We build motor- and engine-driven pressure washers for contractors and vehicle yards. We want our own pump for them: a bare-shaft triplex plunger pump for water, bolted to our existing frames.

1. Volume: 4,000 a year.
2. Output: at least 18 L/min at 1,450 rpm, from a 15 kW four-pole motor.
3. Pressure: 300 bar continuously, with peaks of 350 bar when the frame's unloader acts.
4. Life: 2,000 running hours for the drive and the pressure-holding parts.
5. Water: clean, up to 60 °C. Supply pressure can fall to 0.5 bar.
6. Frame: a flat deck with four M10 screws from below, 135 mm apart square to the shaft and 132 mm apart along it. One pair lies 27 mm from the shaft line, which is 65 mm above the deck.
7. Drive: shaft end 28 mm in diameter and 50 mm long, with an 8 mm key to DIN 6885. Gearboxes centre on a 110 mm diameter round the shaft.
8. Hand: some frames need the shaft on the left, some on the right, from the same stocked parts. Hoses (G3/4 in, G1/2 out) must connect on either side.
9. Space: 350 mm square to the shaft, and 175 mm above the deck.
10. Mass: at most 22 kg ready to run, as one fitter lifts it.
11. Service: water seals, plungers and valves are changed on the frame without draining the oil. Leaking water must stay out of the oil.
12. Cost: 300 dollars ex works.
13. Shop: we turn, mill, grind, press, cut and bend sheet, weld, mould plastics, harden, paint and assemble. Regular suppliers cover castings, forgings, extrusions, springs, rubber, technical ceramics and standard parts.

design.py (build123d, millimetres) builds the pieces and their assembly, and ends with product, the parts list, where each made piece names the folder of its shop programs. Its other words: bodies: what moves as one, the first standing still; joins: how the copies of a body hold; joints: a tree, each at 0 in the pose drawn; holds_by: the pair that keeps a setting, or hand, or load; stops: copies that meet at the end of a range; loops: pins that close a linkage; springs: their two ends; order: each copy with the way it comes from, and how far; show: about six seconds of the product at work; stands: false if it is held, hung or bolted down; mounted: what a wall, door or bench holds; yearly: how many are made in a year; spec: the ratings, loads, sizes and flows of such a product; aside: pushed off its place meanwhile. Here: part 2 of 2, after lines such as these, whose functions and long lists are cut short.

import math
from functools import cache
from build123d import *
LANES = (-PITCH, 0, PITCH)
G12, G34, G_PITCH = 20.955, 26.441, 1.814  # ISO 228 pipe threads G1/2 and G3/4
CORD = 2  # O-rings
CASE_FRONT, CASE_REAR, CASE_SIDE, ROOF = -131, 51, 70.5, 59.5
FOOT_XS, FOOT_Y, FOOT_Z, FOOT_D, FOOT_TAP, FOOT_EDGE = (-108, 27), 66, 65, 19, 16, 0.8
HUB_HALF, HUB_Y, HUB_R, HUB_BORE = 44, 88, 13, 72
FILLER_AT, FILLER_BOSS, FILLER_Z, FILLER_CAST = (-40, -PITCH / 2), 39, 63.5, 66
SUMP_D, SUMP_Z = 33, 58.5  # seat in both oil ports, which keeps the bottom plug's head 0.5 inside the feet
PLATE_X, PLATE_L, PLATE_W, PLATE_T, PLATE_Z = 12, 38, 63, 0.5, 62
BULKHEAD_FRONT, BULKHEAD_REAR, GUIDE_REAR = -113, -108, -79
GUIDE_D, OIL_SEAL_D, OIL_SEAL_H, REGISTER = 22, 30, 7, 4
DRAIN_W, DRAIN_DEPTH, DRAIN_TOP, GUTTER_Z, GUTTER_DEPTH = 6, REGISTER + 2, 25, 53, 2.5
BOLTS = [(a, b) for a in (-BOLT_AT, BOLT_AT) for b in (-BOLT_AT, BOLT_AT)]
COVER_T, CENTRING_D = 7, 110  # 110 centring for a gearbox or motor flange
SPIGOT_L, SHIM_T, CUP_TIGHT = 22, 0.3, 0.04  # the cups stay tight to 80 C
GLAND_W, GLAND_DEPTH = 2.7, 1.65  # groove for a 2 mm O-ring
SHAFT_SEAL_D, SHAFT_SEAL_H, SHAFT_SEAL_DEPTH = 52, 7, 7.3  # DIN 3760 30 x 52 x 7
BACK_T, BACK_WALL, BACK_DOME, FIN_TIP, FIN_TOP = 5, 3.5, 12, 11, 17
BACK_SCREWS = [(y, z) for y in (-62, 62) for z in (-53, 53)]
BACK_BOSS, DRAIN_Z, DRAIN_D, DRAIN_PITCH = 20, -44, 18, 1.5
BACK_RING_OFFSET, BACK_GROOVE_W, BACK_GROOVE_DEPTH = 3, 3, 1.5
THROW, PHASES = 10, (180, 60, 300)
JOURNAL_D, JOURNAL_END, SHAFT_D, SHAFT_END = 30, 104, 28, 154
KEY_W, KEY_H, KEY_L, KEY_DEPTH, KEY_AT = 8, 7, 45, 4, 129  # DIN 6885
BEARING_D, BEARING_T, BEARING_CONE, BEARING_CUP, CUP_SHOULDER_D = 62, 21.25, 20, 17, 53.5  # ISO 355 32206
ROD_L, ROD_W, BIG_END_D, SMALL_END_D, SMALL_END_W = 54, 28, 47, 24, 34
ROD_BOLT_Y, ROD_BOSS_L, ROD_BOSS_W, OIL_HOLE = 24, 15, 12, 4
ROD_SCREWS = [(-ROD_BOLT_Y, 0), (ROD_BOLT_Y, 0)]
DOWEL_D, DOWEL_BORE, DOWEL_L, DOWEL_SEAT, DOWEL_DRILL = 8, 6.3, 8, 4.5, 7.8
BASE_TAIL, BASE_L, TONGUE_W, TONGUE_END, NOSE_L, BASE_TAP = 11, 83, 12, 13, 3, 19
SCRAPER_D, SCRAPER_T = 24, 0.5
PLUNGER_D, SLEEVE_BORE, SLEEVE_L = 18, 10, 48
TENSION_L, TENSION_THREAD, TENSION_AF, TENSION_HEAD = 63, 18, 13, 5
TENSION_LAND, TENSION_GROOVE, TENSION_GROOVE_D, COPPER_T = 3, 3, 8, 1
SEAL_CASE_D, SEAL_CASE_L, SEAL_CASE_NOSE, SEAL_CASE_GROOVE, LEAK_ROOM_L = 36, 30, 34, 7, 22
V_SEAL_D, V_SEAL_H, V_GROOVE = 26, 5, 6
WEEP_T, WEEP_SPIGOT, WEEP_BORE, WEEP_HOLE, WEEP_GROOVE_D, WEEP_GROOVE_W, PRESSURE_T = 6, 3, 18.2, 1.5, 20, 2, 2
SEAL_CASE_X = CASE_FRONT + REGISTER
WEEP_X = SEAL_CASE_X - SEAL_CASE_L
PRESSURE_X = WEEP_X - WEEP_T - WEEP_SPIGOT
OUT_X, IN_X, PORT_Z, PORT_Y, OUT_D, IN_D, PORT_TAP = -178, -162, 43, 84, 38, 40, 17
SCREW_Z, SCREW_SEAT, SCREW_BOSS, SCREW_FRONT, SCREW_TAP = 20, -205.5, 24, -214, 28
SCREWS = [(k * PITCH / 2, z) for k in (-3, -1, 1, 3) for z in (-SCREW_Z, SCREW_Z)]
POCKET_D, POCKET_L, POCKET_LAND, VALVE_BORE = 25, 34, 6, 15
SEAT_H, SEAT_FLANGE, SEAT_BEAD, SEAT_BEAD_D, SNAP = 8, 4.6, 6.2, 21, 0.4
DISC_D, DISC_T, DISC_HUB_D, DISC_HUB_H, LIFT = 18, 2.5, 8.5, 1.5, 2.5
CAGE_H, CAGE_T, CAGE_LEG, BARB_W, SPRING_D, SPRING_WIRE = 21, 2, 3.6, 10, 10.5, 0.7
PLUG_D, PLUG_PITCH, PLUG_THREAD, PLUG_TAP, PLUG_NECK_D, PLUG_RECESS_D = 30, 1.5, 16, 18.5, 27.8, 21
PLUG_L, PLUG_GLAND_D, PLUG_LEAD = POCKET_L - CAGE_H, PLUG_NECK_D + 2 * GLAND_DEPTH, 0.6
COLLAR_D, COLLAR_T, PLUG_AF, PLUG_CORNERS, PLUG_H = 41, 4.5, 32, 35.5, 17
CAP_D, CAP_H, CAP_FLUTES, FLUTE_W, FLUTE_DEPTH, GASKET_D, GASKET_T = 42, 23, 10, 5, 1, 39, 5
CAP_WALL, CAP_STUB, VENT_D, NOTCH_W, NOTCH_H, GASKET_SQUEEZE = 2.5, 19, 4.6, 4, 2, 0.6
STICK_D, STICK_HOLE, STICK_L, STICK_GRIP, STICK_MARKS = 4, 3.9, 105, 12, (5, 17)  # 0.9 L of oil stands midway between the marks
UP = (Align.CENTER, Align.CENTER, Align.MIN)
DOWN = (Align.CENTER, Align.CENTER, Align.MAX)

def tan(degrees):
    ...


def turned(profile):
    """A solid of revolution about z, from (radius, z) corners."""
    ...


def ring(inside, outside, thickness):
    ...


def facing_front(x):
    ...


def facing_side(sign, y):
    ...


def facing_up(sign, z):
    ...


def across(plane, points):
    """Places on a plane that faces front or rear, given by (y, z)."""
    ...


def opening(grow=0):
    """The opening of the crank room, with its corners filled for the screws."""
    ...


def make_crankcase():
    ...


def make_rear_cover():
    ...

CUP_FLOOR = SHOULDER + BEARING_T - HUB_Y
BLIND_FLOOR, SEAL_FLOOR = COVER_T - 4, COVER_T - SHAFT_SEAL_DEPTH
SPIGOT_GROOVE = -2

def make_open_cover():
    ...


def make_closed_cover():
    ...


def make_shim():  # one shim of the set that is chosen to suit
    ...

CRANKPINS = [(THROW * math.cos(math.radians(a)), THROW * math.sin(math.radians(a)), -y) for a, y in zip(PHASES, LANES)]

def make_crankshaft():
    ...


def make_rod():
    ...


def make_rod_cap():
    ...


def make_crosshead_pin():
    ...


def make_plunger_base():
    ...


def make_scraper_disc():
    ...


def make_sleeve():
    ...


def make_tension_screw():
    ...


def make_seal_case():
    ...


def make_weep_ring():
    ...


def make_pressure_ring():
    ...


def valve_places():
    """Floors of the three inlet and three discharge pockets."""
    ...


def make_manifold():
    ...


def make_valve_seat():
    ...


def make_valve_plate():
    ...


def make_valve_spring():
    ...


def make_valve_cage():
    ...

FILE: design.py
def plug_head_profile():
    corner, collar = PLUG_CORNERS / 2, COLLAR_D / 2
    return [(0, PLUG_H), (corner - 1.2, PLUG_H), (corner, PLUG_H - 0.7), (corner, COLLAR_T), (collar - 0.6, COLLAR_T), (collar, COLLAR_T - 0.6), (collar, 0)]

def make_valve_plug():
    r, neck = PLUG_D / 2, PLUG_NECK_D / 2
    with BuildPart() as plug:
        add(turned([*plug_head_profile(), (neck, 0), (neck, -GLAND_W), (r, -GLAND_W), (r, 1 - PLUG_THREAD), (r - 1, -PLUG_THREAD), (0, -PLUG_THREAD)]))
        with Locations((0, 0, -PLUG_L)):  # its floor holds the cage down
            Cylinder(PLUG_RECESS_D / 2, PLUG_THREAD, align=DOWN, mode=Mode.SUBTRACT)
        with BuildSketch(Plane.XY.offset(COLLAR_T)):
            Circle(COLLAR_D)
            RegularPolygon(PLUG_AF / 2, 6, major_radius=False, rotation=30, mode=Mode.SUBTRACT)
        extrude(amount=PLUG_H, mode=Mode.SUBTRACT)
    return plug.part


CAP_TUBE, CAP_RUN_OUT = G34 / 2 + 0.5, 1.5 * G_PITCH


def filler_outside():
    with BuildPart() as cap:
        Cone(CAP_D / 2, CAP_D / 2 - 0.4, CAP_H, align=UP)
        fillet(cap.edges().sort_by(Axis.Z)[-1], 2)
        with BuildSketch():
            with PolarLocations(CAP_D / 2, CAP_FLUTES):
                RectangleRounded(2 * FLUTE_DEPTH, FLUTE_W, 0.5)
        extrude(amount=CAP_H, taper=-1, mode=Mode.SUBTRACT)
        Cone(CAP_TUBE - 0.2, CAP_TUBE, CAP_STUB, align=DOWN)
    return cap.part


def filler_cores():
    """Hollows under the skirt and in the blind stub. The case breathes up a groove in the thread, half round under the skirt and out by a notch."""
    roof, skirt, boss, hole = CAP_H - CAP_WALL, CAP_D / 2 - CAP_WALL - 0.5, STICK_D / 2 + 2, STICK_D / 2 - 0.2
    grip = roof - STICK_GRIP
    with BuildPart() as cores:
        add(turned([(0, -CAP_STUB), (CAP_TUBE - 2.8, -CAP_STUB), (CAP_TUBE - 3.2, roof), (boss + 0.2, roof), (boss, grip), (hole, grip), (hole - 0.2, roof), (0, roof)]))
        with Locations((0, -G34 / 2, -CAP_STUB)):
            Cone(VENT_D / 2 + 1.6, VENT_D / 2 + 2, roof + CAP_STUB, align=UP, mode=Mode.SUBTRACT)
            Cone(VENT_D / 2, VENT_D / 2 - 0.4, roof + CAP_STUB, align=UP)
        add(turned([(CAP_TUBE, 0), (skirt, 0), (skirt - 0.4, roof), (CAP_TUBE + 0.2, roof)]))
        with Locations((0, CAP_D / 2 - 1.5)):
            Box(NOTCH_W, 2 * CAP_WALL, NOTCH_H, align=UP)
    return cores.solids()


def stub_profile():
    return [(G34 / 2 - 1.2, -CAP_STUB), (G34 / 2, 0.6 - CAP_STUB), (G34 / 2, 0), (CAP_TUBE + 1, 0)]


def make_filler_cap():
    with BuildPart() as cap:
        add(filler_outside())
        add(filler_cores(), mode=Mode.SUBTRACT)
        add(turned([*stub_profile(), (CAP_TUBE + 1, -CAP_STUB)]), mode=Mode.SUBTRACT)  # G3/4
        with Locations((0, 0, CAP_H - CAP_WALL)):
            Cylinder(STICK_HOLE / 2, STICK_GRIP, align=DOWN, mode=Mode.SUBTRACT)
    return cap.part


def make_dipstick():  # knurled where the cap grips it
    with BuildPart() as stick:
        Cylinder(STICK_D / 2, STICK_L, align=UP)
        chamfer(stick.edges().filter_by(GeomType.CIRCLE), 0.4)
        with Locations(*[(0, 0, z) for z in STICK_MARKS]):
            add(ring(STICK_D - 0.8, STICK_D + 1, 0.9), mode=Mode.SUBTRACT)
    return stick.part


def make_filler_gasket():
    return ring(26.5, GASKET_D, GASKET_T)


def make_rating_plate():
    with BuildPart() as plate:
        with BuildSketch():
            RectangleRounded(PLATE_L, PLATE_W, 1)
        extrude(amount=PLATE_T)
    return plate.part


# Bought parts
def hexagon(af, height):
    """A hexagon head on z = 0, with its corners turned off."""
    with BuildPart() as head:
        with BuildSketch():
            RegularPolygon(af / 2, 6, major_radius=False)
        extrude(amount=height)
        Cone(0.475 * af + height / tan(30), 0.475 * af, height, align=UP, mode=Mode.INTERSECT)
    return head.part


def socket_screw(d, length, head_d, head_h, key):
    """ISO 4762 screw or DIN 908 plug."""
    with BuildPart() as screw:
        Cylinder(head_d / 2, head_h, align=UP)
        fillet(screw.edges().sort_by(Axis.Z)[-1], 0.1 * head_h + 0.2)
        Cylinder(d / 2, length, align=DOWN)
        chamfer(screw.edges().sort_by(Axis.Z)[0], 0.6)
        with BuildSketch(Plane.XY.offset(head_h)):
            RegularPolygon(key / 2, 6, major_radius=False)
        extrude(amount=-0.7 * key, mode=Mode.SUBTRACT)
    return screw.part


def make_cover_bolt():
    with BuildPart() as bolt:
        Cylinder(4, 20, align=DOWN)
        chamfer(bolt.edges().sort_by(Axis.Z)[0], 0.6)
        add(hexagon(13, 5.3))
    return bolt.part


def make_sight_glass():
    with BuildPart() as glass:
        Cylinder(G34 / 2, 10, align=DOWN)
        Cylinder(17, 2, align=UP)
        add(hexagon(30, 11))
        with Locations((0, 0, 8)):
            Cylinder(9.5, 18, align=DOWN, mode=Mode.SUBTRACT)
    return glass.part


def split_ring(inside, outside, thickness):
    """A spring washer or back-up ring, with a slanting cut."""
    with BuildPart() as washer:
        add(ring(inside, outside, thickness))
        with Locations(Location((outside / 2, 0, thickness / 2), (30, 0, 0))):
            Box(outside / 2, 0.3, 4 * thickness, mode=Mode.SUBTRACT)
    return washer.part


def make_dowel():
    with BuildPart() as dowel:
        Cylinder(DOWEL_D / 2, DOWEL_L)
        chamfer(dowel.edges().filter_by(GeomType.CIRCLE), 0.3)
        Hole(DOWEL_BORE / 2)
    return dowel.part


def o_ring(bore, cord=CORD):
    with BuildPart() as seal:
        Torus((bore + cord) / 2, cord / 2)
    return seal.part


def make_rear_o_ring():
    path = opening(BACK_RING_OFFSET).wire()
    with BuildPart() as seal:
        with BuildSketch(Plane(path @ 0, z_dir=path % 0)):
            Circle(CORD / 2)
        sweep(path=path)
    return seal.part


def u_cup(inside, outside, h):
    """A lip seal with its heel on z = 0 and its lips as they stand free."""
    r, w = inside / 2, (outside - inside) / 2
    corners = [(0.5, 0.55), (0.3, 1), (0.12, 1), (-0.08, 0.82), (0.05, 0.4), (0.02, 0.06), (0.07, 0), (0.93, 0), (0.98, 0.06), (0.95, 0.4), (1.08, 0.82), (0.88, 1), (0.7, 1)]
    return turned([(r + a * w, b * h) for a, b in corners])


def oil_seal(inside, outside, h):
    """A cased lip seal with its air side on z = 0 and its lip as it stands free."""
    r, rim = inside / 2, outside / 2
    return turned([(rim - 0.5, 0), (rim, 0.5), (rim, h - 0.7), (rim - 0.5, h), (rim - 1.4, h), (rim - 1.4, 2), (r + 2, 2), (r + 2.4, h - 0.5), (r + 1.5, h - 0.5), (r - 0.3, 0.72 * h), (r + 1, 2), (r + 1.8, 1), (r + 2.5, 0)])


def make_bearing_cup():
    with BuildPart() as cup:
        Cylinder(BEARING_D / 2, BEARING_CUP, align=UP)
        fillet(cup.edges().sort_by(Axis.Z)[0], 1)
        Cone(24.3, 28.5, BEARING_CUP, align=UP, mode=Mode.SUBTRACT)
    return cup.part


def make_bearing_cone():
    """Inner ring with its cage and rollers."""
    r, back, front = JOURNAL_D / 2, BEARING_T, BEARING_T - BEARING_CONE
    with BuildPart() as cone:
        add(turned([(r, front), (19, front), (19, 3.8), (18.1, 3.8), (20.5, 17.4), (23, 17.4), (23, back), (r + 1, back), (r, back - 1)]))
        add(turned([(21.9, 2.5), (22.8, 2.5), (26.2, 18.8), (25.3, 18.8)]))
        with PolarLocations(0, 16):
            with Locations(Location((23, 0, 10.65), (0, 11.93, 0))):
                Cone(3.52, 3.97, 13.6)
    return cone.part


def make_key():
    with BuildPart() as key:
        with BuildSketch():
            SlotOverall(KEY_L, KEY_W)
        extrude(amount=KEY_H)
        chamfer(key.edges().filter_by(Plane.XY), 0.3)
    return key.part


# Places
MID = Pos(0, 0, FOOT_Z)
CRANK = MID * Plane.XZ.location
HUBS = [MID * facing_side(-1, HUB_Y).location, MID * facing_side(1, HUB_Y + SHIM_T).location]
BACK = MID * Plane.YZ.offset(CASE_REAR).location
VALVES = [MID * place for place in valve_places()]
FILLER = MID * Pos(*FILLER_AT, FILLER_Z)
CAP = FILLER * Pos(0, 0, GASKET_T - GASKET_SQUEEZE)
SUMP = MID * Pos(FILLER_AT) * facing_up(-1, SUMP_Z).location

OUT_PORT, IN_PORT = (MID * Pos(x, 0, z) * facing_side(1, PORT_Y).location for x, z in ((OUT_X, PORT_Z), (IN_X, -PORT_Z)))
PIN_XS = [x - math.sqrt(ROD_L ** 2 - y ** 2) for x, y, z in CRANKPINS]
RODS = [CRANK * Pos(p) * Rot(0, 0, math.degrees(math.asin(p[1] / ROD_L))) for p in CRANKPINS]
PLUNGERS = [MID * Pos(0, y, 0) * facing_front(x).location for x, y in zip(PIN_XS, LANES)]
SLEEVE_AT = BASE_L + SCRAPER_T
HEAD_AT = SLEEVE_AT + SLEEVE_L + COPPER_T


def lanes_at(x):
    return [MID * place for place in across(facing_front(x), [(y, 0) for y in LANES])]


def up(z):
    return Pos(0, 0, z)


def copies(piece, places, then=Location()):
    return [place * then * piece for place in places]


FLIP = Rot(180, 0, 0)

if __name__ == "__main__":
    bolts = [hub * Pos(a, b, COVER_T) for hub in HUBS for a, b in BOLTS]
    back_screws = [BACK * Pos(y, z, BACK_T) for y, z in BACK_SCREWS]
    rod_screws = [rod * place for rod in RODS for place in across(Plane.YZ, ROD_SCREWS)]
    assembly = Compound(children=[
        MID * make_crankcase(),  # Crankcase-1
        MID * Pos(PLATE_X, 0, PLATE_Z) * make_rating_plate(),  # Rating plate-1
        FILLER * make_filler_gasket(),  # Filler gasket-1
        CAP * make_filler_cap(),  # Filler cap-1
        CAP * up(CAP_H - CAP_WALL - STICK_L) * make_dipstick(),  # Dipstick-1
        SUMP * ring(27.2, 32, 2),  # Bottom plug ring-1
        SUMP * up(2) * socket_screw(G34, 16, 32, 4, 12),  # Bottom plug-1
        BACK * make_rear_cover(),  # Rear cover-1
        BACK * up(BACK_GROOVE_DEPTH / 2) * make_rear_o_ring(),  # Rear O-ring-1
        *copies(split_ring(8.1, 12.7, 2), back_screws),  # Spring washer
        *copies(socket_screw(8, 20, 13, 8, 6), back_screws, up(2)),  # Rear screw
        BACK * up(BACK_BOSS - 0.125) * ring(26.5, 34, 1.5),  # Sight glass gasket-1
        BACK * up(BACK_BOSS + 1.25) * make_sight_glass(),  # Sight glass-1
        BACK * Pos(0, DRAIN_Z, BACK_BOSS) * ring(18.2, 24, 1.5),  # Drain plug ring-1
        BACK * Pos(0, DRAIN_Z, BACK_BOSS + 1.5) * socket_screw(DRAIN_D, 12, 23, 4, 8),  # Drain plug-1
        HUBS[0] * make_open_cover(),  # Open cover-1

        HUBS[1] * make_closed_cover(),  # Closed cover-1
        HUBS[1] * up(-SHIM_T) * make_shim(),  # Shim-1
        *copies(o_ring(68), HUBS, up(SPIGOT_GROOVE - GLAND_W / 2)),  # Cover O-ring
        *copies(ring(8.4, 15, 1.6), bolts),  # Cover washer
        *copies(make_cover_bolt(), bolts, up(1.6) * Rot(0, 0, 15)),  # Cover bolt
        HUBS[0] * up(SEAL_FLOOR + SHAFT_SEAL_H) * FLIP * oil_seal(JOURNAL_D, SHAFT_SEAL_D, SHAFT_SEAL_H),  # Shaft seal-1
        *copies(make_bearing_cup(), HUBS, up(CUP_FLOOR) * FLIP),  # Bearing outer ring
        *copies(make_bearing_cone(), HUBS, up(CUP_FLOOR) * FLIP),  # Bearing inner ring
        CRANK * make_crankshaft(),  # Crankshaft-1
        MID * Location((0, -KEY_AT, SHAFT_D / 2 - KEY_DEPTH), (0, 0, 90)) * make_key(),  # Key-1
        *copies(make_rod(), RODS),  # Connecting rod
        *copies(make_rod_cap(), RODS, Rot(0, 0, 180)),  # Rod cap
        *copies(make_dowel(), rod_screws),  # Dowel sleeve
        *copies(socket_screw(6, 30, 10, 6, 5), rod_screws, up(ROD_BOSS_L)),  # Rod screw
        *copies(make_crosshead_pin(), PLUNGERS, Rot(0, 90, 0)),  # Crosshead pin
        *copies(make_plunger_base(), PLUNGERS),  # Plunger base
        *copies(make_scraper_disc(), PLUNGERS, up(BASE_L)),  # Scraper disc
        *copies(make_sleeve(), PLUNGERS, up(SLEEVE_AT)),  # Ceramic sleeve
        *copies(ring(10.2, 14, COPPER_T), PLUNGERS, up(HEAD_AT - COPPER_T)),  # Copper ring
        *copies(make_tension_screw(), PLUNGERS, up(HEAD_AT)),  # Tension screw
        *copies(o_ring(8, 1.2), PLUNGERS, up(HEAD_AT - TENSION_LAND - 0.9)),  # Screw O-ring
        *copies(split_ring(TENSION_GROOVE_D, SLEEVE_BORE, 1.2), PLUNGERS, up(HEAD_AT - TENSION_LAND - TENSION_GROOVE)),  # Backup ring
        *copies(oil_seal(GUIDE_D, OIL_SEAL_D, OIL_SEAL_H), lanes_at(CASE_FRONT + DRAIN_DEPTH), FLIP),  # Plunger oil seal
        *copies(make_seal_case(), lanes_at(SEAL_CASE_X)),  # Seal case
        *copies(o_ring(32), lanes_at(SEAL_CASE_X), up(SEAL_CASE_GROOVE + GLAND_W / 2)),  # Seal case O-ring
        *copies(u_cup(PLUNGER_D, V_SEAL_D, V_SEAL_H), lanes_at(WEEP_X + V_GROOVE) + lanes_at(PRESSURE_X - PRESSURE_T)),  # V-seal
        *copies(make_weep_ring(), lanes_at(WEEP_X)),  # Weep ring
        *copies(make_pressure_ring(), lanes_at(PRESSURE_X)),  # Pressure ring
        MID * make_manifold(),  # Manifold-1
        *copies(socket_screw(10, 100, 16, 10, 8), [MID * p for p in across(facing_front(SCREW_SEAT), SCREWS)]),  # Manifold screw
        *copies(o_ring(21.5), VALVES, up(GLAND_W / 2)),  # Seat O-ring
        *copies(make_valve_seat(), VALVES),  # Valve seat
        *copies(make_valve_plate(), VALVES, up(SEAT_H)),  # Valve plate
        *copies(make_valve_spring(), VALVES, up(SEAT_H + DISC_T)),  # Valve spring
        *copies(make_valve_cage(), VALVES),  # Valve cage
        *copies(o_ring(27.5), VALVES, up(POCKET_L - GLAND_W / 2)),  # Plug O-ring
        *copies(make_valve_plug(), VALVES, up(POCKET_L)),  # Valve plug
        OUT_PORT * ring(21.2, 26, 1.5),  # Outlet plug ring-1
        OUT_PORT * up(1.5) * socket_screw(G12, 14, 26, 4, 10),  # Outlet plug-1
        IN_PORT * ring(27.2, 32, 2),  # Inlet plug ring-1
        IN_PORT * up(2) * socket_screw(G34, 16, 32, 4, 12),  # Inlet plug-1
    ])


def made(name, material, finish, **more):
    return {name: {"folder": name.lower().replace(" ", "_"), "material": material, "finish": finish, **more}}


def bought(name, what, material=None, finish=None, **more):
    return {name: {"bought": what, **({"material": material} if material else {}), **({"finish": finish} if finish else {}), **more}}


def thread(male, d, pitch, start, end):
    return {"male": male, "d": d, "pitch": pitch, "from": [0, 0, start], "to": [0, 0, end]}


def spot(place, z=0):
    return list((place * up(z)).position)


def way(place, length=1):
    return list(Plane(place).z_dir * length)


def each(name, count):
    return [f"{name}-{i + 1}" for i in range(count)]


def pair(name, i):
    return [f"{name}-{2 * i - 1}", f"{name}-{2 * i}"]


def put(names, side, travel, **more):
    return {"put": [names] if isinstance(names, str) else names, "from": side, "travel": travel, **more}


def group(name, first, *steps):
    return {"group": name, "steps": [{"put": [first]}, *steps]}


def plug(name, what, d, pitch, length, material="mild steel S235", finish="zinc steel"):
    return bought(name, what, material, finish, threads=[thread(True, d, pitch, 0, -length)])


RED, NBR = "#d8120e paint", ("rubber NBR", "black rubber")
AHEAD, BEHIND, NEAR, FAR, ABOVE, BELOW = [-1, 0, 0], [1, 0, 0], [0, -1, 0], [0, 1, 0], [0, 0, 1], [0, 0, -1]
THREE, SIX = (1, 2, 3), range(1, 7)
VALVE_NAMES = [f"{kind} valve {i}" for kind in ("inlet", "discharge") for i in THREE]
PLUNGER_PARTS = ("Crosshead pin", "Plunger base", "Scraper disc", "Ceramic sleeve", "Copper ring", "Tension screw", "Screw O-ring", "Backup ring")
ROD_WAYS = [Plane(rod).x_dir for rod in RODS]
BEARING = "taper roller bearing 32206, 30 x 62 x 21.25"


def valves_at(angle):
    """The inlet valve is open while its plunger draws back, the discharge valve while it advances."""
    rates = [round(math.sin(math.radians(phase + angle)), 3) for phase in PHASES]
    return dict(zip(VALVE_NAMES, [LIFT * (rate < 0) for rate in rates] + [LIFT * (rate > 0) for rate in rates]))


product = {
    "name": "Triplex ceramic plunger pump",
    "yearly": 4000,
    "pieces": {
        **made("Crankcase", "aluminium A356", RED),  # sand-cast, as its posts and hubs are too thick for a pressure die; the foundry treats it to T6, which is no step of this shop
        **made("Rear cover", "aluminium A380", RED),
        **made("Open cover", "aluminium A380", RED),
        **made("Closed cover", "aluminium A380", RED),
        **made("Shim", "steel DC01", "bright steel"),
        **made("Rating plate", "aluminium 5052-H32", "aluminium"),
        **made("Filler cap", "PA6", "#ff4a10 plastic", threads=[thread(True, G34, G_PITCH, -CAP_RUN_OUT, -CAP_STUB)]),
        **made("Filler gasket", *NBR),
        **made("Dipstick", "free-cutting steel 11SMnPb30", "bright steel"),
        **made("Crankshaft", "alloy steel 42CrMo4", "ground steel"),  # the forging is quenched and tempered before it is turned
        **made("Connecting rod", "aluminium A380", "aluminium"),
        **made("Rod cap", "aluminium A380", "aluminium"),  # cap and rod are bored one by one from their joint and dowel seats, not as a bolted pair
        **made("Crosshead pin", "bearing steel 100Cr6", "ground steel"),
        **made("Plunger base", "stainless steel 420", "ground steel", threads=[thread(False, 6, 1, BASE_L + NOSE_L, BASE_L + NOSE_L - BASE_TAP)]),
        **made("Scraper disc", "stainless steel 304", "stainless steel"),
        **made("Tension screw", "stainless steel 304", "stainless steel", threads=[thread(True, 6, 1, TENSION_THREAD - TENSION_L, -TENSION_L)]),
        **made("Seal case", "brass C360", "brass"),
        **made("Weep ring", "brass C360", "brass"),
        **made("Pressure ring", "PTFE", "dark grey plastic"),  # carbon-filled
        **made("Manifold", "brass CW617N", "brass", threads=[{**thread(False, PLUG_D, PLUG_PITCH, 0, 0), "from": spot(p, POCKET_L - GLAND_W), "to": spot(p, POCKET_L - PLUG_TAP)} for p in valve_places()]),
        **made("Valve seat", "stainless steel 420", "stainless steel"),
        **made("Valve plate", "stainless steel 420", "stainless steel"),
        **made("Valve spring", "stainless steel 304", "stainless steel"),  # hard-drawn spring wire
        **made("Valve cage", "acetal (POM)", "white plastic"),
        **made("Valve plug", "brass C360", "brass", threads=[thread(True, PLUG_D, PLUG_PITCH, -GLAND_W, -PLUG_THREAD)]),
        **bought("Ceramic sleeve", "alumina ceramic plunger tube 18 x 10 x 48, ground", "alumina ceramic", "white ceramic", grams=32),
        **bought("Bearing outer ring", BEARING, "bearing steel 100Cr6", "ground steel", grams=92),
        **bought("Bearing inner ring", BEARING, "bearing steel 100Cr6", "ground steel", grams=188),
        **bought("Key", "parallel key DIN6885 A 8 x 7 x 45, steel C45", "steel C45", "bright steel"),
        **bought("Shaft seal", "rotary shaft seal 30 x 52 x 7, nbr", "rubber NBR", "#5a523c rubber", grams=20),
        **bought("Plunger oil seal", "rod oil seal 22 x 30 x 7, nbr", *NBR, grams=6),
        **bought("V-seal", "V-seal 18 x 26 x 5, fabric-reinforced nbr, 400 bar", *NBR),
        **bought("Backup ring", "split PTFE back-up ring 8 x 10 x 1.2", "PTFE", "white plastic", flexible=True),
        **bought("Cover O-ring", "ORING 68x2", *NBR),
        **bought("Rear O-ring", "O-ring 140 x 2, nbr", *NBR),
        **bought("Screw O-ring", "ORING 8x1.2", *NBR),
        **bought("Seal case O-ring", "ORING 32x2", *NBR),
        **bought("Seat O-ring", "ORING 21.5x2", *NBR),
        **bought("Plug O-ring", "ORING 27.5x2", *NBR),
        **bought("Sight glass gasket", "flat gasket 26.5 x 34 x 1.5, nbr", *NBR),
        **bought("Copper ring", "flat sealing ring DIN 7603 10 x 14 x 1, copper, for M10", "copper", "copper"),
        **bought("Drain plug ring", "flat sealing ring DIN 7603 18 x 24 x 1.5, copper, for M18", "copper", "copper"),
        **bought("Bottom plug ring", "flat sealing ring DIN 7603 27 x 32 x 2, copper, for M27", "copper", "copper"),
        **bought("Inlet plug ring", "flat sealing ring DIN 7603 27 x 32 x 2, copper, for M27", "copper", "copper"),
        **bought("Outlet plug ring", "flat sealing ring DIN 7603 21 x 26 x 1.5, copper, for G1/2", "copper", "copper"),
        **plug("Sight glass", "oil sight glass G3/4, clear polyamide", G34, G_PITCH, 10, "PA6", "clear"),  # a transparent grade of polyamide
        **plug("Drain plug", "screw plug DIN908 M18x1.5, steel, hexagon socket 8", DRAIN_D, DRAIN_PITCH, 12),
        **plug("Bottom plug", "screw plug DIN908 G3/4, steel, hexagon socket 12", G34, G_PITCH, 16),
        **plug("Inlet plug", "screw plug DIN908 G3/4, brass, hexagon socket 12", G34, G_PITCH, 16, "brass C360", "brass"),
        **plug("Outlet plug", "screw plug DIN908 G1/2, stainless steel, hexagon socket 10", G12, G_PITCH, 14, "stainless steel 316", "stainless steel"),
        **bought("Manifold screw", "ISO4762 M10x100", "bolt steel 23MnB4", "brass"),  # class 10.9; the finish is yellow zinc
        **bought("Rear screw", "ISO4762 M8x20", finish="zinc steel"),
        **bought("Rod screw", "ISO4762 M6x30"),
        **bought("Dowel sleeve", "hollow dowel 8 x 6.3 x 8, ground steel", "steel C45", "ground steel"),
        **bought("Cover bolt", "ISO4017 M8x20", finish="zinc steel"),
        **bought("Cover washer", "washer ISO 7092 M8, 8.4 x 15 x 1.6", "mild steel S235", "zinc steel"),
        **bought("Spring washer", "spring lock washer M8, DIN 7980, square section, 8.1 x 12.7 x 2", "spring steel", "zinc steel"),
    },
    "bodies": {
        "frame": ["Crankcase-1"],
        "crank": ["Crankshaft-1", "Key-1", *each("Bearing inner ring", 2)],
        **{f"rod {i}": [f"Connecting rod-{i}", f"Rod cap-{i}", *pair("Dowel sleeve", i), *pair("Rod screw", i)] for i in THREE},
        **{f"plunger {i}": [f"{part}-{i}" for part in PLUNGER_PARTS] for i in THREE},
        **{name: [f"Valve plate-{i}"] for i, name in zip(SIX, VALVE_NAMES)},
    },
    "joins": [  # rod screws, tension screws and valve plugs also have thread-locking compound
        ["Rating plate-1", "Crankcase-1", "glue"],
        ["Dipstick-1", "Filler cap-1", "press"],
        ["Key-1", "Crankshaft-1", "press"],
        ["Shaft seal-1", "Open cover-1", "press"],
        ["Bearing outer ring-1", "Open cover-1", "press"],
        ["Bearing outer ring-2", "Closed cover-1", "press"],
        *[[name, "Crankshaft-1", "press"] for name in each("Bearing inner ring", 2)],
        *[[name, "Crankcase-1", "press"] for name in each("Plunger oil seal", 3)],
        *[[f"Crosshead pin-{i}", f"Plunger base-{i}", "press"] for i in THREE],
        *[[name, f"Rod cap-{i}", "press"] for i in THREE for name in pair("Dowel sleeve", i)],
        *[[f"Valve cage-{i}", f"Valve seat-{i}", "snap"] for i in SIX],
    ],
    "joints": [
        {"name": "crank", "type": "hinge", "on": "frame", "moves": "crank", "at": spot(MID), "axis": NEAR},
        *[{"name": f"rod {i}", "type": "hinge", "on": "crank", "moves": f"rod {i}", "at": spot(rod), "axis": NEAR} for i, rod in zip(THREE, RODS)],
        *[{"name": f"plunger {i}", "type": "slide", "on": "frame", "moves": f"plunger {i}", "at": spot(MID * Pos(GUIDE_REAR - 15, y)), "axis": AHEAD, "range": [x + ROD_L - THROW, x + ROD_L + THROW]}
          for i, x, y in zip(THREE, PIN_XS, LANES)],
        *[{"name": name, "type": "slide", "on": "frame", "moves": name, "at": spot(place, SEAT_H), "axis": way(place), "range": [0, LIFT], "holds_by": "load"} for name, place in zip(VALVE_NAMES, VALVES)],
    ],
    "loops": [{"between": [f"rod {i}", f"plunger {i}"], "at": spot(place), "axis": NEAR} for i, place in zip(THREE, PLUNGERS)],
    "stops": [{"joint": name, "at": at, "between": [f"Valve plate-{i}", f"Valve {stop}-{i}"]} for i, name in zip(SIX, VALVE_NAMES) for at, stop in ((0, "seat"), (LIFT, "cage"))],
    "springs": [{"copy": f"Valve spring-{i}", "from": [name, spot(place, SEAT_H + DISC_T)], "to": ["frame", spot(place, CAGE_H - CAGE_T)]} for i, name, place in zip(SIX, VALVE_NAMES, VALVES)],
    "order": [
        {"put": ["Crankcase-1"]},
        put(each("Plunger oil seal", 3), AHEAD, 20),
        *[group(f"rod {i}", f"Plunger base-{i}", put(f"Connecting rod-{i}", BEHIND, 30), put(f"Crosshead pin-{i}", NEAR, 40)) for i in THREE],
        *[put(f"@rod {i}", BEHIND, 220) for i in THREE],
        {"put": ["Crankshaft-1"], "path": [[8, 0, 0], [0, -180, 0]],  # with the rods pushed up to their guides
         "aside": {f"{part}-{i}": [GUIDE_REAR + SMALL_END_D / 2 + 0.7 - x, 0, 0] for i, x in zip(THREE, PIN_XS) for part in ("Connecting rod", "Crosshead pin", "Plunger base")}},
        put("Bearing inner ring-1", NEAR, 100),  # the bearings come apart: cones go on the shaft, cups are pressed into their covers on the bench
        put("Bearing inner ring-2", FAR, 40),
        group("open cover", "Open cover-1", put("Bearing outer ring-1", FAR, 25), put("Shaft seal-1", NEAR, 15), put("Cover O-ring-1", FAR, 25)),
        put("@open cover", NEAR, 100),
        group("closed cover", "Closed cover-1", put("Bearing outer ring-2", NEAR, 25), put("Shim-1", NEAR, 25), put("Cover O-ring-2", NEAR, 25)),
        put("@closed cover", FAR, 30),
        *[put(each(name, 8)[k:k + 4], side, 30) for k, side in ((0, NEAR), (4, FAR)) for name in ("Cover washer", "Cover bolt")],
        *[group(f"cap {i}", f"Rod cap-{i}", put(pair("Dowel sleeve", i), list(-axis), 10)) for i, axis in zip(THREE, ROD_WAYS)],
        *[put(names, list(axis), 90) for i, axis in zip(THREE, ROD_WAYS) for names in (f"@cap {i}", pair("Rod screw", i))],
        group("rear cover", "Rear cover-1", put("Rear O-ring-1", AHEAD, 10), put(["Sight glass gasket-1", "Drain plug ring-1"], BEHIND, 10), put(["Sight glass-1", "Drain plug-1"], BEHIND, 20)),
        put("@rear cover", BEHIND, 20),
        put(each("Spring washer", 4), BEHIND, 20),
        put(each("Rear screw", 4), BEHIND, 30),
        put("Bottom plug ring-1", BELOW, 10),
        put("Bottom plug-1", BELOW, 25),
        put(each("Scraper disc", 3), AHEAD, 25),
        put(each("Ceramic sleeve", 3), AHEAD, 25),
        *[group(f"screw {i}", f"Tension screw-{i}", *[put(f"{part}-{i}", BEHIND, 70) for part in ("Copper ring", "Screw O-ring", "Backup ring")]) for i in THREE],
        *[put(f"@screw {i}", AHEAD, 70) for i in THREE],
        *[group(f"seal case {i}", f"Seal case-{i}", put(f"V-seal-{i}", AHEAD, 10), put(f"Seal case O-ring-{i}", AHEAD, 30)) for i in THREE],
        group("manifold", "Manifold-1", put(each("V-seal", 6)[3:], BEHIND, 45), put(each("Pressure ring", 3), BEHIND, 45), put(each("Weep ring", 3), BEHIND, 45), *[put(f"@seal case {i}", BEHIND, 45) for i in THREE]),
        put("@manifold", AHEAD, 90),
        put(each("Manifold screw", 8), AHEAD, 115),
        *[step for i, place in zip(SIX, VALVES) for step in (
            group(f"valve {i}", f"Valve seat-{i}", put(f"Seat O-ring-{i}", way(place, -1), 10), *[put(f"Valve {part}-{i}", way(place), 20) for part in ("plate", "spring", "cage")]),
            put(f"@valve {i}", way(place), 45), group(f"plug {i}", f"Valve plug-{i}", put(f"Plug O-ring-{i}", way(place, -1), 20)), put(f"@plug {i}", way(place), 25))],
        put(["Outlet plug ring-1", "Inlet plug ring-1"], FAR, 10),
        put(["Outlet plug-1", "Inlet plug-1"], FAR, 25),
        put(["Key-1", "Rating plate-1", "Filler gasket-1"], ABOVE, 15),
        group("filler", "Filler cap-1", put("Dipstick-1", BELOW, 40)),
        put("@filler", ABOVE, 90),
    ],
    "show": [{"move": {"crank": angle, **valves_at(angle)}, "seconds": 0.25, "steady": True} for angle in range(30, 721, 30)],
    "stands": False,
    "mounted": ["Crankcase-1"],
    "spec": {
        "size": [309.5, None, 156],
        "grams": 17400,
        "mates": [["Manifold-1", "G3/4"], ["Manifold-1", "G1/2"], ["Crankcase-1", "M10"]],
        "loads": [{"joint": "crank", "newton_metres": 95}, {"in": "Manifold-1", "bar": 350}],  # the intermittent rating
        "work": [{"drive": "crank", "by": "motor", "out": "plunger 1", "travel": 2 * THROW, "newtons": 7600, "rated": 81000}],
        "flows": [{"of": "water", "bar": 300, "in": [IN_X, 5 - PORT_Y, FOOT_Z - PORT_Z], "out": [OUT_X, 5 - PORT_Y, FOOT_Z + PORT_Z],
                   "open": {name: LIFT for name in VALVE_NAMES}, "shut": {name: 0 for name in VALVE_NAMES}}],
    },
}
